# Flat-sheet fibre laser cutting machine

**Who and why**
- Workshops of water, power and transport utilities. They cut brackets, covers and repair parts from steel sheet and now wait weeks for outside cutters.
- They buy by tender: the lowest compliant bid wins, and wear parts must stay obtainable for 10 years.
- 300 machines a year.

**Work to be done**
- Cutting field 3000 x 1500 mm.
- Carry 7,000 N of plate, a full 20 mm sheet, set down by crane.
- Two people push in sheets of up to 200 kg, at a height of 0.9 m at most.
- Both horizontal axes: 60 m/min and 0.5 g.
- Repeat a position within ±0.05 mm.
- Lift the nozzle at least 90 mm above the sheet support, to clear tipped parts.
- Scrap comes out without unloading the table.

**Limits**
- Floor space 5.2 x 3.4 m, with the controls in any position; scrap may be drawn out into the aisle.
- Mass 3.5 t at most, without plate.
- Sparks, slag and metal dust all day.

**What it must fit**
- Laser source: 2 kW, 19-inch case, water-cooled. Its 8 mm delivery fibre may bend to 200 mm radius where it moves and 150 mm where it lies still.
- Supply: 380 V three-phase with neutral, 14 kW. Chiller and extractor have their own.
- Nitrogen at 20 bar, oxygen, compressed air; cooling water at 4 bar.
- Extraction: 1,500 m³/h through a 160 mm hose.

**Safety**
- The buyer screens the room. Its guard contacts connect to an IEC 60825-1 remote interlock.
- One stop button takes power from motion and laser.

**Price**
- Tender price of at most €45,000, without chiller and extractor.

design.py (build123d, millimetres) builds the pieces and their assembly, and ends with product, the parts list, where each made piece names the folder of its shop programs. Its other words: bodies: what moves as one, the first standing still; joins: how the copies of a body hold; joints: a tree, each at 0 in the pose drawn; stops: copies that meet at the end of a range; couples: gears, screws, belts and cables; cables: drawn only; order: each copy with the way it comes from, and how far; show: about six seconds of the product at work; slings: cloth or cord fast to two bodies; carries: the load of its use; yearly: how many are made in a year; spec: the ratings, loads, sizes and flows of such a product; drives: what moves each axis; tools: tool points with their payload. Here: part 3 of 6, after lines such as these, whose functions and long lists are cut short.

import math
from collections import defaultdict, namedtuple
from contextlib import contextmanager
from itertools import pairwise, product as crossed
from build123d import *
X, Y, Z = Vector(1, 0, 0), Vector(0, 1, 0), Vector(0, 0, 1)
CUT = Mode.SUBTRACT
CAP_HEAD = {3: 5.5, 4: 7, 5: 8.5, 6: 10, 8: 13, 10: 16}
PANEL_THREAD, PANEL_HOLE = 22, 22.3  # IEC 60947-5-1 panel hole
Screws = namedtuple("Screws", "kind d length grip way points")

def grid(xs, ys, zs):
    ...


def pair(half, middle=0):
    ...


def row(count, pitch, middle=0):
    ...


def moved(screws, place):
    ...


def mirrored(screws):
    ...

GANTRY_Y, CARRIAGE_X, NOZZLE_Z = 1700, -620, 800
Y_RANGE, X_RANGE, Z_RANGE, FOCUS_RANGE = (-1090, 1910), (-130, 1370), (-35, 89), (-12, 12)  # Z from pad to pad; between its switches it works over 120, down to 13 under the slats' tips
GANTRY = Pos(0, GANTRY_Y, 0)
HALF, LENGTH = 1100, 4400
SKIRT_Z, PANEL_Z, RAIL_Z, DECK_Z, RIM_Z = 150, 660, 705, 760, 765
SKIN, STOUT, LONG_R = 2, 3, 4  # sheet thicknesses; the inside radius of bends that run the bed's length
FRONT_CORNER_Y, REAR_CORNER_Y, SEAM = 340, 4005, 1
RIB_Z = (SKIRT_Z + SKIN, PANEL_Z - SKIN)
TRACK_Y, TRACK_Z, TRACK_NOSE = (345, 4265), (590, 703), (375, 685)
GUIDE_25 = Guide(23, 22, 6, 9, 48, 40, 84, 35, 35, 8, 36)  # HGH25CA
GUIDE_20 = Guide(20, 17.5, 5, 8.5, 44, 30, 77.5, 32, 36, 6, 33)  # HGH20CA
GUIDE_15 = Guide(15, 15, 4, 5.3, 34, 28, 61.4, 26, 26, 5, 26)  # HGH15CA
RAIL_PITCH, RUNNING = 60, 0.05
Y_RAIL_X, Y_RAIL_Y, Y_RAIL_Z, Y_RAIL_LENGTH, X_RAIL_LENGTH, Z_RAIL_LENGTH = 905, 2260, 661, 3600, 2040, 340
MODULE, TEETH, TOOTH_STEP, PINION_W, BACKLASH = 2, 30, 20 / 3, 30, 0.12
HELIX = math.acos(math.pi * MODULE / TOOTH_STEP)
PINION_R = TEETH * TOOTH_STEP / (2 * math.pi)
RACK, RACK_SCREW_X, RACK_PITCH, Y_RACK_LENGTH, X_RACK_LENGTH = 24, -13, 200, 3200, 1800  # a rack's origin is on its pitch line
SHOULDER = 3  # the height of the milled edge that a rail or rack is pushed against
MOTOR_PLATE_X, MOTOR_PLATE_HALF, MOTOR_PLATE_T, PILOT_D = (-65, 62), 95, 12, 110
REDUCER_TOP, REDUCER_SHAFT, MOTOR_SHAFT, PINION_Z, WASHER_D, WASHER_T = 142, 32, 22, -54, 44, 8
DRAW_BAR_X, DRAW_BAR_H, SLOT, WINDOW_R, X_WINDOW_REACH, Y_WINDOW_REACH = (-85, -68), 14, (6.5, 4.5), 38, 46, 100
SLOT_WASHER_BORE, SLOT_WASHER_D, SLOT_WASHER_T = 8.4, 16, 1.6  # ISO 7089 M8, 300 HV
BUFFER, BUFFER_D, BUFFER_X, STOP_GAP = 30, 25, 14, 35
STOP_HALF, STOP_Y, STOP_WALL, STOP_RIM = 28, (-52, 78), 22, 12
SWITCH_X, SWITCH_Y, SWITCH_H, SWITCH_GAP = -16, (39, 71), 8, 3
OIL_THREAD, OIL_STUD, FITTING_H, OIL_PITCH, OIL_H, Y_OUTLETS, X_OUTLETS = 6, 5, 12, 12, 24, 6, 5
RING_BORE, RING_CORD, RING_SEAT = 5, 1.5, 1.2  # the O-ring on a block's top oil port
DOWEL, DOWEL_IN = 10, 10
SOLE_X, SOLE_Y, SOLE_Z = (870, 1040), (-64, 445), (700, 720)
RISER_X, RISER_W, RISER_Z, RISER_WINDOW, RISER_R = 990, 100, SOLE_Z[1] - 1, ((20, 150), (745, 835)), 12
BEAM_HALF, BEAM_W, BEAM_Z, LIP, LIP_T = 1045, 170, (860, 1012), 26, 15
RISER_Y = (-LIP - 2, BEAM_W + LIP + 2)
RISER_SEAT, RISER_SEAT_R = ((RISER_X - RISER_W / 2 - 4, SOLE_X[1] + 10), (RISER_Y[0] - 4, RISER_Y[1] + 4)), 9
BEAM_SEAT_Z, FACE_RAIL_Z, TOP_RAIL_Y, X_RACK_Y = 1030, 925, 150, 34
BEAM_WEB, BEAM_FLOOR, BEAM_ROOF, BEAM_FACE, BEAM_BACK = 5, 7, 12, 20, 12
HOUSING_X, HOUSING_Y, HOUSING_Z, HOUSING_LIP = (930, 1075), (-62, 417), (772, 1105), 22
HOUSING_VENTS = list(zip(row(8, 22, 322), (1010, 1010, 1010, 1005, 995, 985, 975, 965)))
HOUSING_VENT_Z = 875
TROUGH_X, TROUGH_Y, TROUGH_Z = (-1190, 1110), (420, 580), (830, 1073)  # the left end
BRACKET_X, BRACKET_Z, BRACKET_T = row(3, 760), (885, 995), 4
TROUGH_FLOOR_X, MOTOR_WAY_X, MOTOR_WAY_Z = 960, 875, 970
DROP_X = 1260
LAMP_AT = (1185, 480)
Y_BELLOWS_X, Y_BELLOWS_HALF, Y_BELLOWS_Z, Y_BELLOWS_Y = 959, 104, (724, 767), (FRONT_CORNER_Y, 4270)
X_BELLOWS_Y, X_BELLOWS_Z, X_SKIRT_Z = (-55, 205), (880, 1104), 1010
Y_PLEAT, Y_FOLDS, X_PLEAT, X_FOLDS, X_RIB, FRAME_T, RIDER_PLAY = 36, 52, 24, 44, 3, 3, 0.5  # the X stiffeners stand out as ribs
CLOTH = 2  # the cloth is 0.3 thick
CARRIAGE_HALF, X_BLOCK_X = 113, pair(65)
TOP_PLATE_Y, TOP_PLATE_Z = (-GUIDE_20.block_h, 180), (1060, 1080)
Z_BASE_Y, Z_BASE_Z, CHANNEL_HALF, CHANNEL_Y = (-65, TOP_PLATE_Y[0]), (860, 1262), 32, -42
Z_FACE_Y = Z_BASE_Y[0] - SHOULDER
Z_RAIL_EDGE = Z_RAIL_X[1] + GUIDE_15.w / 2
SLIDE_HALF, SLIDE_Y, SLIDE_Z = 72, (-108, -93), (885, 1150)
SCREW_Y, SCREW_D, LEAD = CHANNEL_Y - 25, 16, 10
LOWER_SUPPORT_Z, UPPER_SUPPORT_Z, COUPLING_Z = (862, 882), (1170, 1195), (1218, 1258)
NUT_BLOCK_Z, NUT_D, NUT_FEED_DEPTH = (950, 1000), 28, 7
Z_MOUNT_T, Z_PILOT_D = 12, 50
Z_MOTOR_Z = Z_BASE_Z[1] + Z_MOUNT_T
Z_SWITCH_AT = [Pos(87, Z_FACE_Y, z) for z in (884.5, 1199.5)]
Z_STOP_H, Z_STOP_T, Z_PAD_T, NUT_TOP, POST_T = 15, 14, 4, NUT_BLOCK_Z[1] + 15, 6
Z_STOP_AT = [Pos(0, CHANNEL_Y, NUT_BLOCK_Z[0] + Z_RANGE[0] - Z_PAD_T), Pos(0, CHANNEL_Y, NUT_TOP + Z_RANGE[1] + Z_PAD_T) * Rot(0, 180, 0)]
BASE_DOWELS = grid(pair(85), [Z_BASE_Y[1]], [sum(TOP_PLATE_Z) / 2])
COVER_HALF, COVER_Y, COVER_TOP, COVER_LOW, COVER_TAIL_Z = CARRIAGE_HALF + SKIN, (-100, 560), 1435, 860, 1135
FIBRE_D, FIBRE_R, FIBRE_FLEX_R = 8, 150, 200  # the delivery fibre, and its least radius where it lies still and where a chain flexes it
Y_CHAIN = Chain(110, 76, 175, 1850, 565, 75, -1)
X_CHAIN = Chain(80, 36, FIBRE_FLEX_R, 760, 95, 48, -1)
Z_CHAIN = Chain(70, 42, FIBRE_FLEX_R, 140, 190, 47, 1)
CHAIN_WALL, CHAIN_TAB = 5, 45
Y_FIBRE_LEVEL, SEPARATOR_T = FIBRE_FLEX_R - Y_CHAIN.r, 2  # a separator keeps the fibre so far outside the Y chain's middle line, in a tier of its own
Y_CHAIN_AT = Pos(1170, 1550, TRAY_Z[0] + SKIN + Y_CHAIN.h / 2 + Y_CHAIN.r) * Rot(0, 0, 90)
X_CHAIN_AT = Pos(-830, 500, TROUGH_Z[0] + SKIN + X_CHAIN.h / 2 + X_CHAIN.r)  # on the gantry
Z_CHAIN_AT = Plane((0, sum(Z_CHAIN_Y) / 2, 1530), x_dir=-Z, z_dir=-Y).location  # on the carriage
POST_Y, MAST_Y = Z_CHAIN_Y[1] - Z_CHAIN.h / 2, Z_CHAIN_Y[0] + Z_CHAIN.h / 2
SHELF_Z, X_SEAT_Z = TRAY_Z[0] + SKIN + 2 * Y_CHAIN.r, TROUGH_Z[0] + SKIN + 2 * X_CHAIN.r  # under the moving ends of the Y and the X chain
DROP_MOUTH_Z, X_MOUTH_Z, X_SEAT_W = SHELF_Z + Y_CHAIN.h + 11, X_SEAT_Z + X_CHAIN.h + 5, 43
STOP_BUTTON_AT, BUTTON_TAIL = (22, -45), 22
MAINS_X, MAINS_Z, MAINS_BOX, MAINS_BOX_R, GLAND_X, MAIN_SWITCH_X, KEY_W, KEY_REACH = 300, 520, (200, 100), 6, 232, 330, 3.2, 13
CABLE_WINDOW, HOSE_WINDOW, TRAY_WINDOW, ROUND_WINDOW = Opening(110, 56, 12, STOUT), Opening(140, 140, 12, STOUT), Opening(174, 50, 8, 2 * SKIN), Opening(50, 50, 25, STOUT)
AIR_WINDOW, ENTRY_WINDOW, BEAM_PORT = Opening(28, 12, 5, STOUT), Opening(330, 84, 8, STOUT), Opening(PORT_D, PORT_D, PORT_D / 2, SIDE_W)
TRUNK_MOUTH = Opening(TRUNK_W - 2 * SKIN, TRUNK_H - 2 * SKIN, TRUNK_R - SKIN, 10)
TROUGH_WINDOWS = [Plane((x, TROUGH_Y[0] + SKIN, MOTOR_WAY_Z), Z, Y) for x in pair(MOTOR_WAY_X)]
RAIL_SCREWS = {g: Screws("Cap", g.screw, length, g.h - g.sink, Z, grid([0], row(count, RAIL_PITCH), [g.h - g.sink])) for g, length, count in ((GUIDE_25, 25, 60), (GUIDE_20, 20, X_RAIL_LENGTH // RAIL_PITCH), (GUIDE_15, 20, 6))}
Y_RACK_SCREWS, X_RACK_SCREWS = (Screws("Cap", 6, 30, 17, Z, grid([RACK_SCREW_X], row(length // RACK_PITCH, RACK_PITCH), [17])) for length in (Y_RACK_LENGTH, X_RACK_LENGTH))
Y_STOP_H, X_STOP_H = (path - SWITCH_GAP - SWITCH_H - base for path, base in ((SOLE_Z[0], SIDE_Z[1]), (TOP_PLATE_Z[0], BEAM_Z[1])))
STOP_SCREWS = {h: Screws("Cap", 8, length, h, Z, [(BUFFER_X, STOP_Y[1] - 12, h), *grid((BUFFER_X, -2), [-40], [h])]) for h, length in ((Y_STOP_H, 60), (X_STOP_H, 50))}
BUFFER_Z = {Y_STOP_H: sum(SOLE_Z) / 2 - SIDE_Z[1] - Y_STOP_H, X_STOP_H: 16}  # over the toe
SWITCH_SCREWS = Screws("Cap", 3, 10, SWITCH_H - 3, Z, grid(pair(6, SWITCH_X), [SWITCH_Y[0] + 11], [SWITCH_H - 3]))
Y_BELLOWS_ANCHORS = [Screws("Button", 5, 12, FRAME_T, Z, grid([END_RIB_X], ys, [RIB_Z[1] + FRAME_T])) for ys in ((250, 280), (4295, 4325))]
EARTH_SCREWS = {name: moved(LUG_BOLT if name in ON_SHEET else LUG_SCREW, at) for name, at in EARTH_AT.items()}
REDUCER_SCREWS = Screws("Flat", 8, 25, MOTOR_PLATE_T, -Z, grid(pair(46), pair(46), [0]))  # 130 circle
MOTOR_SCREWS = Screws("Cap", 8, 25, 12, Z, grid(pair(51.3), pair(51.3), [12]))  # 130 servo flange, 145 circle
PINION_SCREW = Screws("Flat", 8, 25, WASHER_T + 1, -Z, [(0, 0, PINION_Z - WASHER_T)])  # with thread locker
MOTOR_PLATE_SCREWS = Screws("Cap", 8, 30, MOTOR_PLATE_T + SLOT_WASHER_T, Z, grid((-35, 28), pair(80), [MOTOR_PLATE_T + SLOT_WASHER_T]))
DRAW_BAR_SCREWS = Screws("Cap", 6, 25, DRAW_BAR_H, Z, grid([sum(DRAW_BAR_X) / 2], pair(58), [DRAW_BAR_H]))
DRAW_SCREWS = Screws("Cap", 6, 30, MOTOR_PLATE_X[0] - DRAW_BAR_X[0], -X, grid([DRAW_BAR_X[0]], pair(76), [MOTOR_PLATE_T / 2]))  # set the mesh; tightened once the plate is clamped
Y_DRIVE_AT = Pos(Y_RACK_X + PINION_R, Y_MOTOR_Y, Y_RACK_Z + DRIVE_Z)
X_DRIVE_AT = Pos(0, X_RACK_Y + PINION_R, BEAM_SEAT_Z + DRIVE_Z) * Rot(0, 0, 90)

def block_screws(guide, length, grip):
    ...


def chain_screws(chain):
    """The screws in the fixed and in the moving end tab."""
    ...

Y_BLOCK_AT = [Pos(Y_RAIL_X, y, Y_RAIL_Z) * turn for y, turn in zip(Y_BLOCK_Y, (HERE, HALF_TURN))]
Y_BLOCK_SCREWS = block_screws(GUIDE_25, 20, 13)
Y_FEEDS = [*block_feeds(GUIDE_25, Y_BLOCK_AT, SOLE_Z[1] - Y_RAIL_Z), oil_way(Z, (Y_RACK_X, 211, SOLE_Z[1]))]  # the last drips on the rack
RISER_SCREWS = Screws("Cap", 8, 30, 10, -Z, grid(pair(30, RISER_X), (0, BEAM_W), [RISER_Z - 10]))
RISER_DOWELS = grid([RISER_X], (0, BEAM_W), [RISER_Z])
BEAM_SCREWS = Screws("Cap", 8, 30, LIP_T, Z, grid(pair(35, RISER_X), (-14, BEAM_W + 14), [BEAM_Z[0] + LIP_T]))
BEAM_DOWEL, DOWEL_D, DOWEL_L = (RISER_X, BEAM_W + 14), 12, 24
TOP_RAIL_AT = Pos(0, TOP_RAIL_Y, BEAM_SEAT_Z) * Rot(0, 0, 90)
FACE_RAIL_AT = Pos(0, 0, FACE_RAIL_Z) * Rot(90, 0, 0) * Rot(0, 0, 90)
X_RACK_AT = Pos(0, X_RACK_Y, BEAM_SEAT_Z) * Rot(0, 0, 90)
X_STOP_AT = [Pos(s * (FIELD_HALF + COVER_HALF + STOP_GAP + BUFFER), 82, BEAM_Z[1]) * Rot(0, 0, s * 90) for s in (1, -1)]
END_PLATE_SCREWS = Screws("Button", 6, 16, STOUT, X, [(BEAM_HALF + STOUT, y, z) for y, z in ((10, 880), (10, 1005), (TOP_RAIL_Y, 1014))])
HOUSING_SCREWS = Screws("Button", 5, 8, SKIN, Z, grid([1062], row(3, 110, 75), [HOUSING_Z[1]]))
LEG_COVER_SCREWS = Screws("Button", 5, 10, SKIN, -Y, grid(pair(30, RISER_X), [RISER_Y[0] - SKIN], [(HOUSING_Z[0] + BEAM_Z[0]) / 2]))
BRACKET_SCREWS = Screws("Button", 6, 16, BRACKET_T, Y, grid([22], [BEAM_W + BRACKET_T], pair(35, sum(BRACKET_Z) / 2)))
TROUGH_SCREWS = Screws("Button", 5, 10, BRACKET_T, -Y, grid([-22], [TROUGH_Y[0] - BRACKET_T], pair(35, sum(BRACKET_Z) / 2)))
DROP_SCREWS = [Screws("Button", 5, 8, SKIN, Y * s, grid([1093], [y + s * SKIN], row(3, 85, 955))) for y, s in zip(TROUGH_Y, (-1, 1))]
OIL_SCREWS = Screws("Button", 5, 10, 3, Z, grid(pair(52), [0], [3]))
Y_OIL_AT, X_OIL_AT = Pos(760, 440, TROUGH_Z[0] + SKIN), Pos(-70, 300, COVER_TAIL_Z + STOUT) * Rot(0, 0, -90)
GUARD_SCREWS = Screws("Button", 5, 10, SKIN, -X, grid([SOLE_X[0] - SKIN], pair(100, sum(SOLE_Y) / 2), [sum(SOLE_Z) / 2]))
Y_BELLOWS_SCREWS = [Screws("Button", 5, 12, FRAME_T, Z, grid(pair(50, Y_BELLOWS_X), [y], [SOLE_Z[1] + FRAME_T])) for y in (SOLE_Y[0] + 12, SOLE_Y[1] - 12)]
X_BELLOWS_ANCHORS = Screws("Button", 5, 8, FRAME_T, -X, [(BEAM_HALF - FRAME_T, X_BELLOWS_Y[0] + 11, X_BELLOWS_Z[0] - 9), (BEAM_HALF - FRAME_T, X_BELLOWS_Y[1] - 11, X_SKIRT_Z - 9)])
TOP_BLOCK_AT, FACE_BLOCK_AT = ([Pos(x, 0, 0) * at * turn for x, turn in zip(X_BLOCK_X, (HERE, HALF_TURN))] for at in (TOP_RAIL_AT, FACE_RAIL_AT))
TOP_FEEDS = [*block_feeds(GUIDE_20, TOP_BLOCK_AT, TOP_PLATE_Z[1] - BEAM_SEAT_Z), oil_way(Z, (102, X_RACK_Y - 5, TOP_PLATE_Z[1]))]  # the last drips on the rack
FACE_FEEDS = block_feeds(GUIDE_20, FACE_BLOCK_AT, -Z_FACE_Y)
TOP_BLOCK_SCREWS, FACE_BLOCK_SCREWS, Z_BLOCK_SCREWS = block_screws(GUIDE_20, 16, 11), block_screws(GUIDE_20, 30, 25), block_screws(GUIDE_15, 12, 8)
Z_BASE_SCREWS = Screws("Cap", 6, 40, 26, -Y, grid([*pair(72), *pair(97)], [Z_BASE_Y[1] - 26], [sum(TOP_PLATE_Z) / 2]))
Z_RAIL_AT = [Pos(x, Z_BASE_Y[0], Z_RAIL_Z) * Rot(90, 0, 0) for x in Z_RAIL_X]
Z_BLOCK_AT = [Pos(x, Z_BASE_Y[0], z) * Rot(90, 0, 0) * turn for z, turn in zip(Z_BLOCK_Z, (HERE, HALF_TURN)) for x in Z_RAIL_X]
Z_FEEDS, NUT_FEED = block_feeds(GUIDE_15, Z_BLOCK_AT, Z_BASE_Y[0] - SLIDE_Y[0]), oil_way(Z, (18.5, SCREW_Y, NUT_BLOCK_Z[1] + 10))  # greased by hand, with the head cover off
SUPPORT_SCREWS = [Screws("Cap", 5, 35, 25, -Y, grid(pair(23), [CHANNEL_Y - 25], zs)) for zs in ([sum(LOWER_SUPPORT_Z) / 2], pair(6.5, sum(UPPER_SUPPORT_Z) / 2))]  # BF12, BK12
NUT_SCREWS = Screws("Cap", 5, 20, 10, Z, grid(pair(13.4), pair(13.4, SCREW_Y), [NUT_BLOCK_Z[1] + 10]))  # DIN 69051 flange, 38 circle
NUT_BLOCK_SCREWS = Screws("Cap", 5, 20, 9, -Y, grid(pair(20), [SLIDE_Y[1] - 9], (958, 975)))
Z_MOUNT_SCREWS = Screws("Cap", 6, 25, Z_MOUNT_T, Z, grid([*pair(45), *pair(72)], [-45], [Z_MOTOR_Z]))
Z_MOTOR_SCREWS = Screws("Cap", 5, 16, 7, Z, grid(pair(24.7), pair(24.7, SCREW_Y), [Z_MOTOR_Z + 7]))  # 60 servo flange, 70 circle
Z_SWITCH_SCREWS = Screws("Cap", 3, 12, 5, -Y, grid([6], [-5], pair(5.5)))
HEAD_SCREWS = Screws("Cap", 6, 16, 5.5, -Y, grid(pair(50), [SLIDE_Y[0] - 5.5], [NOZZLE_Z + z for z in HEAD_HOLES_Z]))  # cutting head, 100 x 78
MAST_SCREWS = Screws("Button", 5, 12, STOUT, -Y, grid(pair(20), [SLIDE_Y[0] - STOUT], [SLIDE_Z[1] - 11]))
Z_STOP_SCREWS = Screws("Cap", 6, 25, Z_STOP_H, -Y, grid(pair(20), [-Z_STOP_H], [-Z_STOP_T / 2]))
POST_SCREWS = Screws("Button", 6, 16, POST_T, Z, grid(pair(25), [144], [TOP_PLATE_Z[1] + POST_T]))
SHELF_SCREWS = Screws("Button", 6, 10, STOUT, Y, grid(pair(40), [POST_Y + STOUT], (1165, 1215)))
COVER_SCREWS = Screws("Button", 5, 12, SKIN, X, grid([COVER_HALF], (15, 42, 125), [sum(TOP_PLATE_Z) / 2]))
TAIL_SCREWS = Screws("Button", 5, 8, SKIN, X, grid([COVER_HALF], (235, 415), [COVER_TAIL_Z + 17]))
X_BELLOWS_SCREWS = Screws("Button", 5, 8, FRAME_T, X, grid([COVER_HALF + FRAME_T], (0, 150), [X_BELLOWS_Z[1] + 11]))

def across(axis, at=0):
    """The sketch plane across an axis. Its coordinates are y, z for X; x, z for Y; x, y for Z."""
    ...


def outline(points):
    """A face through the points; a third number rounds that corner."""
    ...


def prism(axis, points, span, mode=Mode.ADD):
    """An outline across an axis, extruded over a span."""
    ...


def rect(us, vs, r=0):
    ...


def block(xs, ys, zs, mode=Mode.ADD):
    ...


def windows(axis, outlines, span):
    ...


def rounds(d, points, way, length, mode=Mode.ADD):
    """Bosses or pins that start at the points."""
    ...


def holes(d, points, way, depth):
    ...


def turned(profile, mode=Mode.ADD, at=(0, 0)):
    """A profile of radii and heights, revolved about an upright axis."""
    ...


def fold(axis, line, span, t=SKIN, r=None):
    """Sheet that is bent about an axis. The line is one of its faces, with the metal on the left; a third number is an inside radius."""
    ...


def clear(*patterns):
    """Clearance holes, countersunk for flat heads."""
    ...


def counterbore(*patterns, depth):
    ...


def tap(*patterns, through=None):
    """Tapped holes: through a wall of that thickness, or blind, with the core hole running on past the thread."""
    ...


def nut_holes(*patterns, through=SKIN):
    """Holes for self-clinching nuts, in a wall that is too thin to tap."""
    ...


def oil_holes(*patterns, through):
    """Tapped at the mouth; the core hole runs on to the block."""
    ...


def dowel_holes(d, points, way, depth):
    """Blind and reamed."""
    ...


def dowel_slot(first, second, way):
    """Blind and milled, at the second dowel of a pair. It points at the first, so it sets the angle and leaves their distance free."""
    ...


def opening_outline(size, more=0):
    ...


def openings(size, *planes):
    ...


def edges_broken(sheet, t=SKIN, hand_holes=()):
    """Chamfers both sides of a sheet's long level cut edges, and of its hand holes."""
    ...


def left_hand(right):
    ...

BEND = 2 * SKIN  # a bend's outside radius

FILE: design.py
def oil_distributor(outlets):
    """The main line runs through its body, and charges a metering valve under each outlet."""
    with BuildPart() as part:
        block(pair(59), pair(8), (0, OIL_SCREWS.grip))
        block(pair(44), pair(8), (0, OIL_H - 8))
        rounds(9, grid(row(outlets, OIL_PITCH), [0], [0]), Z, OIL_H)
        clear(OIL_SCREWS)
    return part.part


def make_oil_distributor():
    return oil_distributor(Y_OUTLETS)


def make_carriage_distributor():
    return oil_distributor(X_OUTLETS)


def make_oil_fitting():
    with BuildPart() as part:
        with BuildSketch():
            RegularPolygon(4, 6, major_radius=False)
        extrude(amount=FITTING_H)
        rounds(OIL_THREAD, [(0, 0, 0)], -Z, OIL_STUD)
        holes(2.5, [(0, 0, FITTING_H)], -Z, FITTING_H + OIL_STUD)
    return part.part


def make_grease_nipple():
    with BuildPart() as part:  # DIN 71412 A
        turned([(0, -OIL_STUD), (OIL_THREAD / 2, -OIL_STUD), (OIL_THREAD / 2, 3), (2.2, 5), (3.25, 7.5), (2, 10), (0, 10)])
        with BuildSketch():
            RegularPolygon(3.5, 6, major_radius=False)
        extrude(amount=3)
    return part.part


def make_port_ring():
    with BuildPart() as part:
        Torus((RING_BORE + RING_CORD) / 2, RING_CORD / 2)
    return part.part


def sleeve(size):
    with BuildPart() as part:
        extrude(opening_outline(size, 4), amount=2, dir=Z)
        extrude(opening_outline(size), amount=size.wall + 1, dir=-Z)
        extrude(opening_outline(size, -2), amount=size.wall + 2, both=True, mode=CUT)
    return part.part


def make_cable_sleeve():
    return sleeve(CABLE_WINDOW)


def make_hose_sleeve():
    return sleeve(HOSE_WINDOW)


def make_air_sleeve():
    return sleeve(AIR_WINDOW)


def make_tray_sleeve():
    return sleeve(TRAY_WINDOW)


def make_grommet():
    return sleeve(ROUND_WINDOW)


def make_beam_sleeve():
    return sleeve(BEAM_PORT)


def make_trunk_sleeve():
    return sleeve(TRUNK_MOUTH)


def panel_fitting(profile, tail=30):
    """Something for a 22.3 panel hole; the profile is what stands before the panel."""
    with BuildPart() as part:
        turned([(0, -tail), (PANEL_THREAD / 2, -tail), (PANEL_THREAD / 2, 0), *profile])
    return part.part


def make_inlet_fitting():
    return panel_fitting([(15, 0), (15, 8), (9, 8), (9, 24), (0, 24)], 22)


def make_mains_gland():
    return panel_fitting([(16, 0), (16, 20, 5), (9, 26), (0, 26)], 12)


def make_chiller_socket():
    return panel_fitting([(14, 0), (14, 4), (9, 4), (9, 16), (0, 16)], 22)


def make_interlock_socket():
    """IEC 60825-1 remote interlock connector."""
    return panel_fitting([(14, 0), (14, 4), (10, 4), (10, 16), (0, 16)], 22)


def make_station_socket():
    """For the control box with start, reset and the second stop button."""
    return panel_fitting([(14, 0), (14, 4), (10, 4), (10, 16), (0, 16)], 22)


def make_main_switch():
    with BuildPart() as part:
        add(panel_fitting([(32, 0), (32, 8), (20, 8), (18, 30, 4), (0, 30)], 55))
        block(pair(KEY_W / 2 - 0.15), (0, KEY_REACH - 0.3), (0.2 - SKIN, 0))  # its key stands in the panel's keyway
    return part.part


def make_stop_button():
    return panel_fitting([(15, 0), (15, 8), (11, 8), (11, 15), (20, 15), (20, 25, 5), (0, 28)], BUTTON_TAIL)


def make_signal_lamp():
    return panel_fitting([(23, 0), (23, 46, 20), (0, 46)])


# ================================================================ guides and drives
def rail_section(guide, play=0):
    half, h = guide.w / 2 + play, guide.h
    side = [(half, 0), (half, 0.35 * h + play), (half - 0.15 * guide.w, 0.48 * h + play), (half - 0.15 * guide.w, 0.6 * h - play), (half, 0.72 * h - play), (half, h - 2 + play), (half - 2, h + play)]
    return side + [(-x, z) for x, z in side[::-1]]


def rail(guide, length):
    with BuildPart() as part:
        prism("Y", rail_section(guide), pair(length / 2))
        holes(guide.screw + 1 if guide.screw > 4 else 4.5, RAIL_SCREWS[guide].points, -Z, guide.h)
        holes(CAP_HEAD[guide.screw] + 1, RAIL_SCREWS[guide].points, Z, guide.sink)
    return part.part


def guide_block(guide):
    low = 0.15 * guide.block_h
    with BuildPart() as part:
        block(pair(guide.block_w / 2), pair(0.35 * guide.block_l), (low, guide.block_h))
        block(pair(guide.block_w / 2 - 0.5), pair(guide.block_l / 2), (low, guide.block_h - 1))  # end caps with wipers
        block(pair(6), (0, guide.block_l / 2), (low, guide.block_h))
        holes(RING_BORE + 2 * RING_CORD, [(0, guide.port, guide.block_h)], -Z, RING_SEAT)  # top oil port
        holes(2, [(0, guide.port, guide.block_h)], -Z, 6)
        prism("Y", rail_section(guide, RUNNING), pair(guide.block_l), CUT)
        holes(guide.screw, block_screws(guide, 0, 0).points, -Z, guide.depth)
    return part.part


def make_y_rail():
    return rail(GUIDE_25, Y_RAIL_LENGTH)


def make_x_rail():
    return rail(GUIDE_20, X_RAIL_LENGTH)


def make_z_rail():
    return rail(GUIDE_15, Z_RAIL_LENGTH)


def make_y_block():
    return guide_block(GUIDE_25)


def make_x_block():
    return guide_block(GUIDE_20)


def make_z_block():
    return guide_block(GUIDE_15)


PRESSURE = math.atan(math.tan(math.radians(20)) / math.cos(HELIX))  # in the plane of the teeth
HALF_TOOTH = (TOOTH_STEP - BACKLASH) / 4


def rack(length, screws):
    tip, root, count = MODULE, -1.25 * MODULE, round(length / TOOTH_STEP) + 5
    teeth = [(x, y + s * (HALF_TOOTH - x * math.tan(PRESSURE))) for y in row(count, TOOTH_STEP) for x, s in ((root, -1), (tip, -1), (tip, 1), (root, 1))]
    with BuildPart() as part:
        extrude(outline([(tip - RACK, teeth[0][1]), *teeth, (tip - RACK, teeth[-1][1])]), amount=RACK / math.cos(HELIX), dir=(0, math.sin(HELIX), math.cos(HELIX)))
        block(pair(RACK), pair(length / 2), (-1, RACK + 1), Mode.INTERSECT)
        counterbore(screws, depth=RACK - screws.grip)
    return part.part


def make_y_rack():
    return rack(Y_RACK_LENGTH, Y_RACK_SCREWS)


def make_x_rack():
    return rack(X_RACK_LENGTH, X_RACK_SCREWS)

def make_pinion():
    base, root, tip = PINION_R * math.cos(PRESSURE), PINION_R - 1.25 * MODULE, PINION_R + MODULE

    def flank(r, tooth, side):
        roll = math.acos(min(base / r, 1))
        angle = tooth + side * (HALF_TOOTH / PINION_R + math.tan(PRESSURE) - PRESSURE - math.tan(roll) + roll)
        return r * math.cos(angle), r * math.sin(angle)

    radii, step = [root, (root + PINION_R) / 2, PINION_R, PINION_R + MODULE / 2, tip], 2 * math.pi / TEETH
    with BuildPart() as part:
        with BuildSketch(across("Z", PINION_Z)):
            with BuildLine():
                for k in range(TEETH):
                    for side in (-1, 1):
                        Spline([flank(r, k * step, side) for r in radii])
                    Line(flank(tip, k * step, -1), flank(tip, k * step, 1))
                    Line(flank(root, k * step, 1), flank(root, (k + 1) * step, -1))
            section = make_face().face()
        add(Solid.extrude_linear_with_rotation(Pos(0, 0, PINION_Z) * section, (0, 0, PINION_Z), (0, 0, PINION_W), -math.degrees(PINION_W * math.tan(HELIX) / PINION_R)))
        holes(REDUCER_SHAFT, [(0, 0, PINION_Z)], Z, PINION_W)
        block((0, REDUCER_SHAFT / 2 + 3.3), pair(5), (PINION_Z, PINION_Z + PINION_W), CUT)  # DIN 6885 keyway, 10 wide
    return part.part


KEY_X, KEY_Z = (REDUCER_SHAFT / 2 - 5, REDUCER_SHAFT / 2 + 3), (PINION_Z + 3, PINION_Z + 28)


def make_pinion_key():
    with BuildPart() as part:
        prism("X", rect(pair(5), KEY_Z, 5), KEY_X)
    return part.part


def make_pinion_washer():
    with BuildPart() as part:
        rounds(WASHER_D, PINION_SCREW.points, Z, WASHER_T)
        chamfer(part.edges().filter_by(GeomType.CIRCLE).sort_by(Axis.Z)[0], 1)
        clear(PINION_SCREW)
    return part.part


def reducer_output(play=0):
    shoulder = PINION_Z + PINION_W
    return [(0, shoulder), (20 + play, shoulder), (20 + play, 20 - play), (38 + play, 20 - play), (38 + play, 80 + play), (0, 80 + play)]


def reducer_input(play=0):
    return [(0, 81 - play), (27 + play, 81 - play), (27 + play, 95 + play), (20 + play, 95 + play), (20 + play, REDUCER_TOP - 8 + 100 * play), (0, REDUCER_TOP - 8 + 100 * play)]


def make_reducer_housing():
    with BuildPart() as part:
        turned([(0, 2), (PILOT_D / 2 - 1, 2), (PILOT_D / 2 - 0.02, 3), (PILOT_D / 2 - 0.02, MOTOR_PLATE_T), (57, MOTOR_PLATE_T), (57, 90), (0, 90)])
        prism("Z", rect(pair(57.5), pair(57.5), 8), (MOTOR_PLATE_T, 32))
        prism("Z", rect(pair(65), pair(65), 10), (90, REDUCER_TOP))
        holes(PILOT_D, [(0, 0, REDUCER_TOP)], -Z, 7)
        turned(reducer_output(RUNNING), CUT)
        turned(reducer_input(RUNNING), CUT)
        tap(REDUCER_SCREWS, moved(MOTOR_SCREWS, Pos(0, 0, REDUCER_TOP)), through=17)
    return part.part


def make_reducer_output():
    with BuildPart() as part:
        turned(reducer_output())
        turned([(0, PINION_Z + 1), (REDUCER_SHAFT / 2 - 1, PINION_Z + 1), (REDUCER_SHAFT / 2, PINION_Z + 2), (REDUCER_SHAFT / 2, 0), (0, 0)])
        prism("X", rect(pair(5), KEY_Z, 5), KEY_X, CUT)
        tap(PINION_SCREW, through=20)
    return part.part


def make_reducer_input():
    with BuildPart() as part:
        turned(reducer_input())
        holes(MOTOR_SHAFT, [(0, 0, REDUCER_TOP)], -Z, 57)
        block((0, MOTOR_SHAFT / 2 + 2.8), pair(3), (REDUCER_TOP - 57, REDUCER_TOP), CUT)
    return part.part


Servo = namedtuple("Servo", "size length pilot shaft reach plugs screws")
Y_SERVO = Servo(130, 168, PILOT_D, MOTOR_SHAFT, 55, (70, 145), MOTOR_SCREWS)
X_SERVO = Servo(130, 148, PILOT_D, MOTOR_SHAFT, 55, (62, 112), MOTOR_SCREWS)
Z_SERVO = Servo(60, 140, Z_PILOT_D, 14, 30, (60, 118), moved(Z_MOTOR_SCREWS, Pos(0, -SCREW_Y, -Z_MOTOR_Z)))
PLUG = 22


def rotor_outline(servo, start, play=0):
    r, drum, end = servo.shaft / 2 + play, 0.26 * servo.size + play, servo.length - 12
    return [(0, start), (r, start), (r, 18 - play), (drum, 18 - play), (drum, 0.62 * servo.length + play), (r, 0.62 * servo.length + play), (r, end + play), (0, end + play)]


def stator(servo):
    """Case with windings, bearings and encoder; the plugs for power and encoder point along +x."""
    half, cut = servo.size / 2, 0.33 * servo.size
    with BuildPart() as part:
        prism("Z", rect(pair(half), pair(half), 0.06 * servo.size), (0, servo.screws.grip))
        prism("Z", [(half, cut - half), (half, half - cut), (half - cut, half), (cut - half, half), (-half, half - cut), (-half, cut - half), (cut - half, -half), (half - cut, -half)], (0, servo.length - 30))
        turned([(0, 0), (0.4 * servo.size, 0), (0.4 * servo.size, servo.length, 6), (0, servo.length)])
        rounds(servo.pilot - 0.04, [(0, 0, 0)], -Z, 3)
        rounds(0.12 * servo.size + 9, grid([0], [0], servo.plugs), X, half + PLUG)
        turned(rotor_outline(servo, -4, RUNNING), CUT)
        clear(servo.screws)
    return part.part


def rotor(servo):
    with BuildPart() as part:
        turned(rotor_outline(servo, -servo.reach))
        if servo.size > 100:
            block((0, servo.shaft / 2 + 2.5), pair(3), (4 - servo.reach, -12))
    return part.part


def make_y_motor():
    return stator(Y_SERVO)


def make_y_rotor():
    return rotor(Y_SERVO)


def make_x_motor():
    return stator(X_SERVO)


def make_x_rotor():
    return rotor(X_SERVO)


def make_z_motor():
    return stator(Z_SERVO)


def make_z_rotor():
    return rotor(Z_SERVO)


def make_motor_plate():
    """Slides toward the rack on its slots."""
    with BuildPart() as part:
        prism("Z", rect(MOTOR_PLATE_X, pair(MOTOR_PLATE_HALF), 6), (0, MOTOR_PLATE_T))
        holes(PILOT_D, [(0, 0, 0)], Z, MOTOR_PLATE_T)
        windows("Z", [rect(pair(SLOT[0], x), pair(SLOT[1], y), SLOT[1]) for x, y, _ in MOTOR_PLATE_SCREWS.points], (0, MOTOR_PLATE_T))
        clear(REDUCER_SCREWS)
        tap(DRAW_SCREWS)
    return part.part


def make_slot_washer():
    """Bridges a slot of the motor plate."""
    with BuildPart() as part:
        turned(rect((SLOT_WASHER_BORE / 2, SLOT_WASHER_D / 2), (0, SLOT_WASHER_T)))
    return part.part


def make_draw_bar():
    with BuildPart() as part:
        block(DRAW_BAR_X, pair(MOTOR_PLATE_HALF - 5), (0, DRAW_BAR_H))
        clear(DRAW_BAR_SCREWS, DRAW_SCREWS)
    return part.part


def pinion_window(at, reach):
    extrude(at * outline(rect((-WINDOW_R, reach), pair(WINDOW_R), WINDOW_R)), amount=SOLE_Z[1] - SOLE_Z[0], dir=-Z, mode=CUT)


def drive_holes(at):
    """The tapped holes under motor plate and draw bar."""
    tap(moved(MOTOR_PLATE_SCREWS, at), moved(DRAW_BAR_SCREWS, at), through=SOLE_Z[1] - SOLE_Z[0])


def end_stop(height):
    """The buffer sits on the wall; the switch lies on the toe and looks up at the plate that passes over it."""
    with BuildPart() as part:
        block(pair(STOP_HALF), STOP_Y, (0, height))
        block(pair(STOP_HALF), (-STOP_WALL, 0), (height, height + BUFFER_Z[height] + STOP_RIM))
        clear(STOP_SCREWS[height])
        tap(moved(SWITCH_SCREWS, Pos(0, 0, height)))
        tap(Screws("Set", 6, 12, 0, Y, [(BUFFER_X, 0, height + BUFFER_Z[height])]), through=STOP_WALL)
        holes(11, [(SWITCH_X, 0, height + 7)], -Y, STOP_WALL)  # for the switch's lead and plug
    return part.part


def make_y_stop():
    return end_stop(Y_STOP_H)


def make_x_stop():
    return end_stop(X_STOP_H)


def make_buffer():
    with BuildPart() as part:
        turned([(0, -12), (3, -12), (3, 0), (BUFFER_D / 2, 0), (BUFFER_D / 2, BUFFER, 3), (0, BUFFER)])
    return part.part


def make_limit_switch():
    with BuildPart() as part:
        block(pair(10, SWITCH_X), SWITCH_Y, (0, SWITCH_H))
        clear(SWITCH_SCREWS)
        holes(6, SWITCH_SCREWS.points, Z, SWITCH_H)
    return part.part


# ================================================================ gantry
def sole_blank():
    with BuildPart() as part:
        block(SOLE_X, SOLE_Y, SOLE_Z)
        pinion_window(Y_DRIVE_AT, Y_WINDOW_REACH)
    return part.part


def make_right_sole_plate():
    with BuildPart() as part:
        add(sole_blank())
        windows("Z", [rect(*RISER_SEAT, RISER_SEAT_R)], (RISER_Z, SOLE_Z[1]))
        block((SOLE_X[0], Y_RAIL_X + GUIDE_25.block_w / 2), SOLE_Y, (SOLE_Z[0], Y_RAIL_Z + GUIDE_25.block_h), CUT)  # the blocks' seat and shoulder
        counterbore(*(moved(Y_BLOCK_SCREWS, at) for at in Y_BLOCK_AT), depth=7)
        counterbore(RISER_SCREWS, depth=9)
        holes(DOWEL, RISER_DOWELS, -Z, RISER_Z - SOLE_Z[0])
        drive_holes(Y_DRIVE_AT)
        tap(*Y_BELLOWS_SCREWS, through=SOLE_Z[1] - SOLE_Z[0])
        tap(GUARD_SCREWS)
        oil_holes(*Y_FEEDS, through=SOLE_Z[1] - SOLE_Z[0])
    return part.part


def make_left_sole_plate():
    return left_hand(make_right_sole_plate())


def make_riser():
    """Milled flat and parallel between sole plate and beam. Only the right one gets the beam's dowel, so that the left can follow its rail."""
    home = Pos(-RISER_X, 0, 0)
    with BuildPart() as part:
        block(pair(RISER_W / 2), RISER_Y, (RISER_Z, BEAM_Z[0]))
        windows("X", [rect(*RISER_WINDOW, RISER_R)], pair(RISER_W / 2))
        tap(*(moved(s, home) for s in (BEAM_SCREWS, RISER_SCREWS, LEG_COVER_SCREWS)))
        front, rear = ((0, y, z) for _, y, z in RISER_DOWELS)
        dowel_holes(DOWEL, [rear], Z, DOWEL_IN + 1)
        dowel_slot(rear, front, Z)
        dowel_holes(DOWEL_D, [(0, BEAM_DOWEL[1], BEAM_Z[0])], -Z, DOWEL_L / 2)
    return part.part


TOP_RAIL_EDGE, FACE_RAIL_EDGE, X_RACK_EDGE = TOP_RAIL_Y + GUIDE_20.w / 2, FACE_RAIL_Z - GUIDE_20.w / 2, X_RACK_Y + MODULE - RACK


def beam_section(stock=0):
    """The extruded outline, with stock on the underside, seats and shoulders, which are milled, and the four rooms between the crossed webs."""
    (low, top), seat, raw, crest, lip = BEAM_Z, BEAM_SEAT_Z, BEAM_SEAT_Z + stock, BEAM_SEAT_Z + SHOULDER, BEAM_Z[0] + LIP_T
    rack, rail, face = (6, X_RACK_Y - 3), pair(15, TOP_RAIL_Y), pair(15, FACE_RAIL_Z)
    outer = [(-LIP, low - stock), (BEAM_W + LIP, low - stock), (BEAM_W + LIP, lip), (BEAM_W, lip), (BEAM_W, top + 8), (rail[1], top + 13),
             (rail[1], crest), (TOP_RAIL_EDGE - stock, crest), (TOP_RAIL_EDGE - stock, raw), (rail[0], raw), (rail[0], seat), (rail[0] - 4, top),
             (rack[1], top), (rack[1], raw), (X_RACK_EDGE + stock, raw), (X_RACK_EDGE + stock, crest), (rack[0], crest), (2, top + 8),
             (2, face[1] + 3), (0, face[1]), (-stock, face[1]), (-stock, FACE_RAIL_EDGE + stock), (-SHOULDER, FACE_RAIL_EDGE + stock), (-SHOULDER, face[0]), (2, face[0] - 5), (2, lip), (-LIP, lip)]
    (y0, y1), (z0, z1) = (BEAM_FACE, BEAM_W - BEAM_BACK), (low + BEAM_FLOOR, top - BEAM_ROOF)
    y, z, slope = (y0 + y1) / 2, (z0 + z1) / 2, math.atan2(z1 - z0, y1 - y0)
    dy, dz, r = BEAM_WEB / 2 / math.sin(slope), BEAM_WEB / 2 / math.cos(slope), 8
    return list(dict.fromkeys(outer)), [[(y0 + dy, z0, r), (y1 - dy, z0, r), (y, z - dz, r)], [(y1, z0 + dz, r), (y1, z1 - dz, r), (y + dy, z, r)],
                   [(y1 - dy, z1, r), (y0 + dy, z1, r), (y, z + dz, r)], [(y0, z1 - dz, r), (y0, z0 + dz, r), (y - dy, z, r)]]


def make_beam():
    outer, rooms = beam_section()
    with BuildPart() as part:
        prism("X", outer, pair(BEAM_HALF))
        windows("X", rooms, pair(BEAM_HALF))
        clear(BEAM_SCREWS, mirrored(BEAM_SCREWS))
        holes(DOWEL_D, [(*BEAM_DOWEL, BEAM_Z[0])], Z, LIP_T)
        tap(*(moved(RAIL_SCREWS[GUIDE_20], at) for at in (TOP_RAIL_AT, FACE_RAIL_AT)), moved(X_RACK_SCREWS, X_RACK_AT), END_PLATE_SCREWS, mirrored(END_PLATE_SCREWS))
        tap(*(moved(STOP_SCREWS[X_STOP_H], at) for at in X_STOP_AT), through=BEAM_ROOF)
        tap(*(moved(BRACKET_SCREWS, Pos(x, 0, 0)) for x in BRACKET_X), through=BEAM_BACK)
    return part.part


def make_right_beam_end():
    """Closes the beam, and carries the bellows' end and the housing."""
    top = HOUSING_Z[1] - SKIN
    with BuildPart() as part:
        fold("Y", [(HOUSING_X[1] - BEND - 1, top), (BEAM_HALF, top), (BEAM_HALF, BEAM_Z[0] + 2)], (X_BELLOWS_Y[0] - 2, X_BELLOWS_Y[1] + 2), STOUT)
        clear(END_PLATE_SCREWS)
        nut_holes(HOUSING_SCREWS, X_BELLOWS_ANCHORS, through=STOUT)
    return part.part


def make_left_beam_end():
    return left_hand(make_right_beam_end())


def make_right_housing():
    (inner, outer), (front, back), (low, top) = HOUSING_X, HOUSING_Y, HOUSING_Z
    with BuildPart() as part:
        fold("Y", [(outer, low), (outer, top), (outer - HOUSING_LIP, top)], (front + BEND, back))
        fold("Z", [(outer - HOUSING_LIP, front), (outer, front), (outer, back)], (low, top - BEND))
        block((inner, outer - BEND), (X_BELLOWS_Y[1] + BEND, back), (top - SKIN, top))
        windows("X", [rect(pair(6, y), (HOUSING_VENT_Z, z), 6) for y, z in HOUSING_VENTS], (outer - SKIN, outer))
        clear(HOUSING_SCREWS)
    return part.part


def make_left_housing():
    return left_hand(make_right_housing())


def make_leg_cover():
    with BuildPart() as part:
        prism("Y", rect((HOUSING_X[0] + STOUT, HOUSING_X[1] - STOUT), (HOUSING_Z[0], BEAM_Z[0]), 3), pair(SKIN / 2))
        clear(moved(LEG_COVER_SCREWS, Pos(0, SKIN / 2 - RISER_Y[0], 0)))
    return part.part


def make_spark_guard():
    out, top, middle = SOLE_X[0] - SKIN, Y_BELLOWS_Z[1] + 2, sum(SOLE_Y) / 2
    with BuildPart() as part:
        fold("Y", [(HOUSING_X[0] - 5, top), (out, top), (out, SOLE_Z[0])], pair(SOLE_Y[1] - middle - 2))
        clear(moved(GUARD_SCREWS, Pos(0, -middle, 0)))
    return part.part


def make_trough_bracket():
    with BuildPart() as part:
        fold("Z", [(36, BEAM_W + BRACKET_T), (BRACKET_T / 2, BEAM_W + BRACKET_T), (BRACKET_T / 2, TROUGH_Y[0]), (-36, TROUGH_Y[0])], BRACKET_Z, BRACKET_T)
        clear(BRACKET_SCREWS, TROUGH_SCREWS)
    return part.part


TROUGH_WALL_NUTS = [*(moved(TROUGH_SCREWS, Pos(x, 0, 0)) for x in BRACKET_X), DROP_SCREWS[0]]
TROUGH_FLOOR_NUTS = [moved(chain_screws(X_CHAIN)[0], X_CHAIN_AT), moved(OIL_SCREWS, Y_OIL_AT)]


def chain_trough_sheet():
    (left, right), (front, back), (low, top) = TROUGH_X, TROUGH_Y, TROUGH_Z
    with BuildPart() as part:
        fold("X", [(front, top), (front, low), (back - SKIN, low)], (left + BEND, TROUGH_FLOOR_X))
        fold("Y", [(left, top), (left, low), (0, low)], (front + BEND, back - SKIN))
        block((TROUGH_FLOOR_X, right), (front, front + SKIN), (low + BEND + 2, top))
        openings(CABLE_WINDOW, *TROUGH_WINDOWS)
        nut_holes(*TROUGH_WALL_NUTS, *TROUGH_FLOOR_NUTS)
    return part.part


def make_chain_trough():
    return edges_broken(chain_trough_sheet())


def trough_back_sheet():
    with BuildPart() as part:
        prism("Y", rect(TROUGH_X, TROUGH_Z, BEND), (TROUGH_Y[1] - SKIN, TROUGH_Y[1]))
        nut_holes(DROP_SCREWS[1])
        clear(EARTH_SCREWS["trough"])
    return part.part


def make_trough_back():
    return edges_broken(trough_back_sheet())


DROP_INNER, DROP_TOP = HOUSING_X[1] + SEAM, TROUGH_Z[1] + SKIN


def make_drop_box():
    front, shelf = TROUGH_Y[0] - SKIN, SHELF_Z - SKIN
    with BuildPart() as part:
        fold("Y", [(HALF + 10, shelf), (DROP_X, shelf), (DROP_X, DROP_TOP), (DROP_INNER, DROP_TOP)], (front + BEND, TROUGH_Y[1]))
        fold("Z", [(DROP_INNER, front), (DROP_X, front), (DROP_X, TROUGH_Y[1])], (DROP_MOUTH_Z, DROP_TOP - BEND))
        holes(PANEL_HOLE, [(*LAMP_AT, DROP_TOP)], -Z, SKIN)
        clear(DROP_SCREWS[0], moved(chain_screws(Y_CHAIN)[1], GANTRY.inverse() * Y_CHAIN_AT))
    return part.part


def make_drop_box_back():
    with BuildPart() as part:
        prism("Y", rect((DROP_INNER, DROP_X), (DROP_MOUTH_Z, DROP_TOP), BEND), (TROUGH_Y[1], TROUGH_Y[1] + SKIN))
        clear(DROP_SCREWS[1], EARTH_SCREWS["drop box"])
    return part.part


def pleats(axis, section, span, folds, pleat, each, *stiffener):
    """Cloth that zigzags between section(0) and section(pleat), with a stiffener that carries it every so many folds."""
    step = (span[1] - span[0]) / (2 * folds)
    rims = [(across(axis, span[0] + k * step) * outline(section(pleat * (k % 2), CLOTH))).outer_wire() for k in range(2 * folds + 1)]
    add(Solid.make_loft(rims, ruled=True))
    for k, points in crossed(range(each, folds, each), stiffener):
        prism(axis, points, pair(0.5, span[0] + 2 * k * step))


def y_bellows_section(inset, wall):
    (low, top), half = Y_BELLOWS_Z, Y_BELLOWS_HALF - inset
    top -= inset
    return [(half, low), (half, top), (-half, top), (-half, low), (wall - half, low), (wall - half, top - wall), (half - wall, top - wall), (half - wall, low)]


def y_rider():
    """A stiffener with two feet: the inner slides on the bellows track, the outer on the rim's lower flange."""
    half, top, arch, inner, outer = Y_BELLOWS_HALF - CLOTH / 2, Y_BELLOWS_Z[1] - CLOTH / 2, Y_BELLOWS_Z[1] - Y_PLEAT, TRACK_Z[1] + RIDER_PLAY, RAIL_Z + SKIN + RIDER_PLAY
    return [(-half, top), (-half, inner), (8 - half, inner), (20 - half, arch), (half - 14, arch), (half - 2, outer), (half + 8, outer), (half, Y_BELLOWS_Z[0] - 2), (half, top)]


def y_bellows(end):
    """With its end frames, whose tabs are screwed to the end rib and to the sole plate."""
    s, fixed, moving, (low, top) = 1 - 2 * end, Y_BELLOWS_Y[end], GANTRY_Y + SOLE_Y[end], Y_BELLOWS_Z
    anchors = moved(Y_BELLOWS_ANCHORS[end], Pos(-Y_BELLOWS_X, 0, 0))
    with BuildPart() as part:
        pleats("Y", y_bellows_section, sorted((fixed + s * FRAME_T, moving - s * FRAME_T)), Y_FOLDS, Y_PLEAT, 7, y_rider())
        for ys in ((fixed, fixed + s * FRAME_T), (moving - s * FRAME_T, moving)):
            block(pair(Y_BELLOWS_HALF), ys, (low, top))
        block(pair(62), (moving - s * FRAME_T, moving), (SOLE_Z[1], low))
        block(pair(28), (fixed, fixed + s * FRAME_T), (RIB_Z[1], low))
        block(pair(28), (fixed, anchors.points[-end][1] - s * 12), (RIB_Z[1], RIB_Z[1] + FRAME_T))
        block(pair(62), (moving - s * FRAME_T, moving + s * 22), (SOLE_Z[1], SOLE_Z[1] + FRAME_T))
        clear(anchors, moved(Y_BELLOWS_SCREWS[end], Pos(-Y_BELLOWS_X, GANTRY_Y, 0)))
    return part.part


def make_right_front_bellows():
    return y_bellows(0)


def make_right_rear_bellows():
    return y_bellows(1)


def make_left_front_bellows():
    return left_hand(y_bellows(0))


def make_left_rear_bellows():
    return left_hand(y_bellows(1))


def x_bellows_section(inset, wall):
    front, back, (low, top) = X_BELLOWS_Y[0] + inset, X_BELLOWS_Y[1] - inset, X_BELLOWS_Z
    top -= inset
    return [(back, X_SKIRT_Z), (back, top), (front, top), (front, low), (front + wall, low), (front + wall, top - wall), (back - wall, top - wall), (back - wall, X_SKIRT_Z)]


def x_bellows(carriage):
    start = carriage + COVER_HALF
    with BuildPart() as part:
        pleats("X", x_bellows_section, (start + FRAME_T, BEAM_HALF - FRAME_T), X_FOLDS, X_PLEAT, 9, x_bellows_section(-X_RIB, X_RIB + CLOTH / 2),
               rect(pair(8, TOP_RAIL_Y), (BEAM_SEAT_Z + GUIDE_20.h + RIDER_PLAY, X_BELLOWS_Z[1] - CLOTH / 4)))
        for xs in ((start, start + FRAME_T), (BEAM_HALF - FRAME_T, BEAM_HALF)):
            prism("X", x_bellows_section(0, X_PLEAT + CLOTH), xs)
        block((start, start + FRAME_T), (-15, 165), (X_BELLOWS_Z[1], X_BELLOWS_Z[1] + 20))
        for x, y, z in X_BELLOWS_ANCHORS.points:
            block((x, BEAM_HALF), pair(11, y), pair(9, z))
        clear(moved(X_BELLOWS_SCREWS, Pos(carriage, 0, 0)), X_BELLOWS_ANCHORS)
    return part.part


def make_right_bellows():
    return x_bellows(CARRIAGE_X)


def make_left_bellows():
    return left_hand(x_bellows(-CARRIAGE_X))


def drag_chain(chain, still):
    """An enclosed chain, as the part that lies still or the part that travels."""
    def band(half_h, half_w, mode=Mode.ADD, level=0):
        inn, out = pair(half_h, chain.r + level)
        prism("Y", [(chain.fixed, -out), (chain.fixed, -inn), (-inn, -inn, inn), (-inn, inn, inn), (chain.moving, inn), (chain.moving, out), (-out, out, out), (-out, -out, out)], pair(half_w), mode)

    turns = round(math.pi * chain.r / chain.pitch)
    joints = [Pos(x, 0, s * chain.r) for s, run in ((-1, chain.fixed), (1, chain.moving)) for x in range(chain.pitch // 2, run - 10, chain.pitch)]
    joints += [Rot(0, -180 * (k + 0.5) / turns, 0) * Pos(0, 0, chain.r) for k in range(turns)]
    with BuildPart() as groove:
        block(pair(1.5), pair(chain.w), pair(chain.h))
        block(pair(2), pair(chain.w / 2 - 2), pair(chain.h / 2 - 2), CUT)
    fixed, moving = chain_screws(chain)
    with BuildPart() as part:
        band(chain.h / 2, chain.w / 2)
        band(chain.h / 2 - CHAIN_WALL, chain.w / 2 - CHAIN_WALL, CUT)
        if chain is Y_CHAIN:  # the separator under the fibre
            band(SEPARATOR_T / 2, chain.w / 2 - CHAIN_WALL, level=Y_FIBRE_LEVEL - (FIBRE_D + SEPARATOR_T) / 2)
        add([at * groove.part for at in joints], mode=CUT)
        for run, face, way in ((chain.fixed, chain.tab_side * chain.h / 2 - chain.r, -chain.tab_side), (chain.moving, chain.r - chain.h / 2, 1)):
            block((run, run + CHAIN_TAB), pair(chain.w / 2), (face, face + way * CHAIN_WALL))
        clear(fixed)
        if chain is Y_CHAIN:
            tap(moving, through=CHAIN_WALL)
        else:
            clear(moving)
        inner, end = chain.h / 2 - chain.r, chain.fixed + CHAIN_TAB
        if chain is Z_CHAIN:  # it hangs free: only its end bracket is still
            block((chain.fixed - (20 if still else 20 - Z_RANGE[0]), end), pair(chain.w), (inner - CHAIN_WALL, inner), Mode.INTERSECT if still else CUT)
        else:
            block((-chain.r, end), pair(chain.w), (inner - chain.h, inner), Mode.INTERSECT if still else CUT)
            block((-chain.pitch / 2, 0), pair(chain.w), (inner, 0), CUT)
    return part.part


def make_y_chain_run():
    return drag_chain(Y_CHAIN, True)


def make_y_chain_loop():
    return drag_chain(Y_CHAIN, False)


def make_x_chain_run():
    return drag_chain(X_CHAIN, True)


def make_x_chain_loop():
    return drag_chain(X_CHAIN, False)


def make_z_chain_bracket():
    return drag_chain(Z_CHAIN, True)


def make_z_chain_loop():
    return drag_chain(Z_CHAIN, False)


# ================================================================ carriage and Z slide
def make_carriage_plate():
    with BuildPart() as part:
        block(pair(CARRIAGE_HALF), TOP_PLATE_Y, TOP_PLATE_Z)
        counterbore(*(moved(TOP_BLOCK_SCREWS, at) for at in TOP_BLOCK_AT), depth=9)
        pinion_window(X_DRIVE_AT, X_WINDOW_REACH)
        drive_holes(X_DRIVE_AT)
        tap(POST_SCREWS, through=TOP_PLATE_Z[1] - TOP_PLATE_Z[0])
        tap(Z_BASE_SCREWS, COVER_SCREWS, mirrored(COVER_SCREWS))
        oil_holes(*TOP_FEEDS, through=TOP_PLATE_Z[1] - TOP_PLATE_Z[0])
        dowel_holes(DOWEL, BASE_DOWELS, Y, DOWEL_IN)
    return part.part

def make_z_base():
    front, back = Z_FACE_Y, Z_BASE_Y[1]
    with BuildPart() as part:
        block(pair(CARRIAGE_HALF), (front, back), Z_BASE_Z)
        block(pair(Z_RAIL_EDGE), (front, Z_BASE_Y[0]), Z_BASE_Z, CUT)  # the rails' seats and shoulders
        block(pair(CHANNEL_HALF), (front, CHANNEL_Y), Z_BASE_Z, CUT)
        counterbore(*(moved(FACE_BLOCK_SCREWS, at) for at in FACE_BLOCK_AT), Z_BASE_SCREWS, depth=13)
        holes(12, [(x, front, z) for x, _, z in moved(DRAW_SCREWS, X_DRIVE_AT).points], Y, back - front)  # the key reaches the draw screws
        oil_holes(*FACE_FEEDS, through=back - front)
        dowel_holes(DOWEL, BASE_DOWELS[:1], -Y, DOWEL_IN + 1)
        dowel_slot(*BASE_DOWELS, -Y)
        tap(*SUPPORT_SCREWS, *(moved(Z_STOP_SCREWS, at) for at in Z_STOP_AT), through=back - CHANNEL_Y)
        tap(*(moved(RAIL_SCREWS[GUIDE_15], at) for at in Z_RAIL_AT), Z_MOUNT_SCREWS, *(moved(Z_SWITCH_SCREWS, at) for at in Z_SWITCH_AT))
    return part.part


def make_z_stop():
    """Lies across the channel, behind the screw; the nut runs against its pad."""
    with BuildPart() as part:
        block(pair(CHANNEL_HALF - 2), (-Z_STOP_H, 0), (-Z_STOP_T, 0))
        clear(Z_STOP_SCREWS)
    return part.part


def make_z_pad():
    with BuildPart() as part:
        block(pair(25), (-Z_STOP_H, 12 - Z_STOP_H), (0, Z_PAD_T))
    return part.part


def make_z_switch():
    with BuildPart() as part:
        block(pair(18), (-18, 0), pair(9))
        holes(3.2, Z_SWITCH_SCREWS.points, Y, Z_SWITCH_SCREWS.grip)
        holes(6, Z_SWITCH_SCREWS.points, -Y, 13)
    return part.part


JOURNALS, LOCK_NUT_H = (10, 12), 14


def screw_support(end):
    zs = (LOWER_SUPPORT_Z, UPPER_SUPPORT_Z)[end]
    with BuildPart() as part:
        block(pair(30), (SCREW_Y, CHANNEL_Y), zs)
        block(pair(17), (SCREW_Y - 18, CHANNEL_Y), zs)
        holes(JOURNALS[end] + RUNNING, [(0, SCREW_Y, zs[0])], Z, zs[1] - zs[0])
        clear(SUPPORT_SCREWS[end])
    return part.part


def make_lower_support():
    return screw_support(0)


def make_upper_support():
    return screw_support(1)


def make_ball_screw():
    low, high, (foot, neck), end = LOWER_SUPPORT_Z[1] + 0.5, UPPER_SUPPORT_Z[0] - RUNNING, JOURNALS, sum(COUPLING_Z) / 2 - 2
    with BuildPart() as part:
        turned([(0, LOWER_SUPPORT_Z[0] + 2), (foot / 2, LOWER_SUPPORT_Z[0] + 2), (foot / 2, low), (SCREW_D / 2, low), (SCREW_D / 2, high), (neck / 2, high), (neck / 2, COUPLING_Z[0]), (5, COUPLING_Z[0]), (5, end), (0, end)])
    return part.part


def make_ball_nut():
    top = NUT_BLOCK_Z[1]
    with BuildPart() as part:
        turned([(SCREW_D / 2 + RUNNING, top - 47), (NUT_D / 2 - 0.02, top - 47), (NUT_D / 2 - 0.02, top), (24, top), (24, top + NUT_SCREWS.grip), (SCREW_D / 2 + RUNNING, top + NUT_SCREWS.grip)], at=(0, SCREW_Y))
        block(pair(30), pair(20, SCREW_Y), Z_BASE_Z, Mode.INTERSECT)
        clear(NUT_SCREWS)
        tap(NUT_FEED, through=NUT_FEED_DEPTH)
    return part.part


def make_screw_lock_nut():
    with BuildPart() as part:
        prism("Z", rect(pair(9.5), pair(9.5), 3), (0, LOCK_NUT_H))
        holes(JOURNALS[1], [(0, 0, 0)], Z, LOCK_NUT_H)
    return part.part


COUPLING_SCREWS = [Screws("Set", 5, 8, d / 2 - 8, -Y, [(0, -d / 2 - 8, z)]) for d, z in ((10, COUPLING_Z[0] + 7), (Z_SERVO.shaft, COUPLING_Z[1] - 7))]  # with thread locker


def make_coupling():
    (low, top), middle = COUPLING_Z, sum(COUPLING_Z) / 2
    with BuildPart() as part:
        turned([(5, low), (16, low), (16, middle - 5), (14, middle - 5), (14, middle + 5), (16, middle + 5), (16, top), (Z_SERVO.shaft / 2, top), (Z_SERVO.shaft / 2, middle), (5, middle)])
        tap(*COUPLING_SCREWS, through=14)
    return part.part


def make_nut_block():
    with BuildPart() as part:
        block(pair(26), (SLIDE_Y[1], SCREW_Y + 20), NUT_BLOCK_Z)
        holes(NUT_D, [(0, SCREW_Y, NUT_BLOCK_Z[1])], -Z, NUT_BLOCK_Z[1] - NUT_BLOCK_Z[0])
        tap(NUT_SCREWS, NUT_BLOCK_SCREWS)
    return part.part


def make_z_motor_mount():
    with BuildPart() as part:
        prism("Z", rect(pair(85), (SCREW_Y - 33, Z_BASE_Y[1]), 4), (Z_BASE_Z[1], Z_MOTOR_Z))
        holes(Z_PILOT_D, [(0, SCREW_Y, Z_MOTOR_Z)], -Z, Z_MOUNT_T)
        clear(Z_MOUNT_SCREWS)
        tap(Z_MOTOR_SCREWS, through=Z_MOUNT_T)
    return part.part


def make_z_slide():
    with BuildPart() as part:
        prism("Y", rect(pair(SLIDE_HALF), SLIDE_Z, 6), SLIDE_Y)
        counterbore(*(moved(Z_BLOCK_SCREWS, at) for at in Z_BLOCK_AT), NUT_BLOCK_SCREWS, depth=8)
        tap(HEAD_SCREWS, MAST_SCREWS, EARTH_SCREWS["slide"], through=SLIDE_Y[1] - SLIDE_Y[0])
        oil_holes(*Z_FEEDS, through=SLIDE_Y[1] - SLIDE_Y[0])
    return part.part


MAST_NUTS = [moved(chain_screws(Z_CHAIN)[1], Z_CHAIN_AT)]
SEAT_NUTS, SHELF_NUTS = moved(chain_screws(X_CHAIN)[1], Pos(-CARRIAGE_X, 0, 0) * X_CHAIN_AT), moved(OIL_SCREWS, X_OIL_AT)


def make_chain_mast():
    """Carries the moving end of the Z chain."""
    foot = SLIDE_Y[0] - STOUT
    with BuildPart() as part:
        fold("X", [(MAST_Y, 1345), (MAST_Y, 1190), (foot, 1190), (foot, SLIDE_Z[1] - 22)], pair(Z_CHAIN.w / 2), STOUT)
        clear(MAST_SCREWS)
        nut_holes(*MAST_NUTS, through=STOUT)
    return part.part


def make_chain_post():
    """Carries the fixed end of the Z chain and the shelf; the X motor's cables pass the window."""
    with BuildPart() as part:
        fold("X", [(133, TOP_PLATE_Z[1]), (POST_Y, TOP_PLATE_Z[1]), (POST_Y, 1392)], pair(55), POST_T, 8)
        windows("Y", [rect(pair(22), (1262, 1346), 10)], (POST_Y - POST_T, POST_Y))
        clear(POST_SCREWS)
        tap(SHELF_SCREWS, moved(chain_screws(Z_CHAIN)[0], Z_CHAIN_AT), through=POST_T)
    return part.part


def make_chain_shelf():
    """Carries the tail of the cover and, on a seat folded up from its left side, the moving end of the X chain."""
    low, half, seat_y = COVER_TAIL_Z, CARRIAGE_HALF, (445, COVER_Y[1] - 10)
    with BuildPart() as part:
        fold("X", [(POST_Y, 1230), (POST_Y, low), (seat_y[1], low)], pair(half - 2 * STOUT), STOUT)
        fold("Y", [(-half, low + 30), (-half, low), (half, low), (half, low + 30)], (POST_Y + 10, seat_y[0]), STOUT)
        fold("Y", [(X_SEAT_W - half, X_SEAT_Z), (-half, X_SEAT_Z), (-half, low), (0, low)], seat_y, STOUT)
        block((0, half - 0.5), (452, seat_y[1]), (low, low + STOUT))
        clear(SHELF_SCREWS)
        nut_holes(SEAT_NUTS, SHELF_NUTS, TAIL_SCREWS, mirrored(TAIL_SCREWS), through=STOUT)
    return part.part
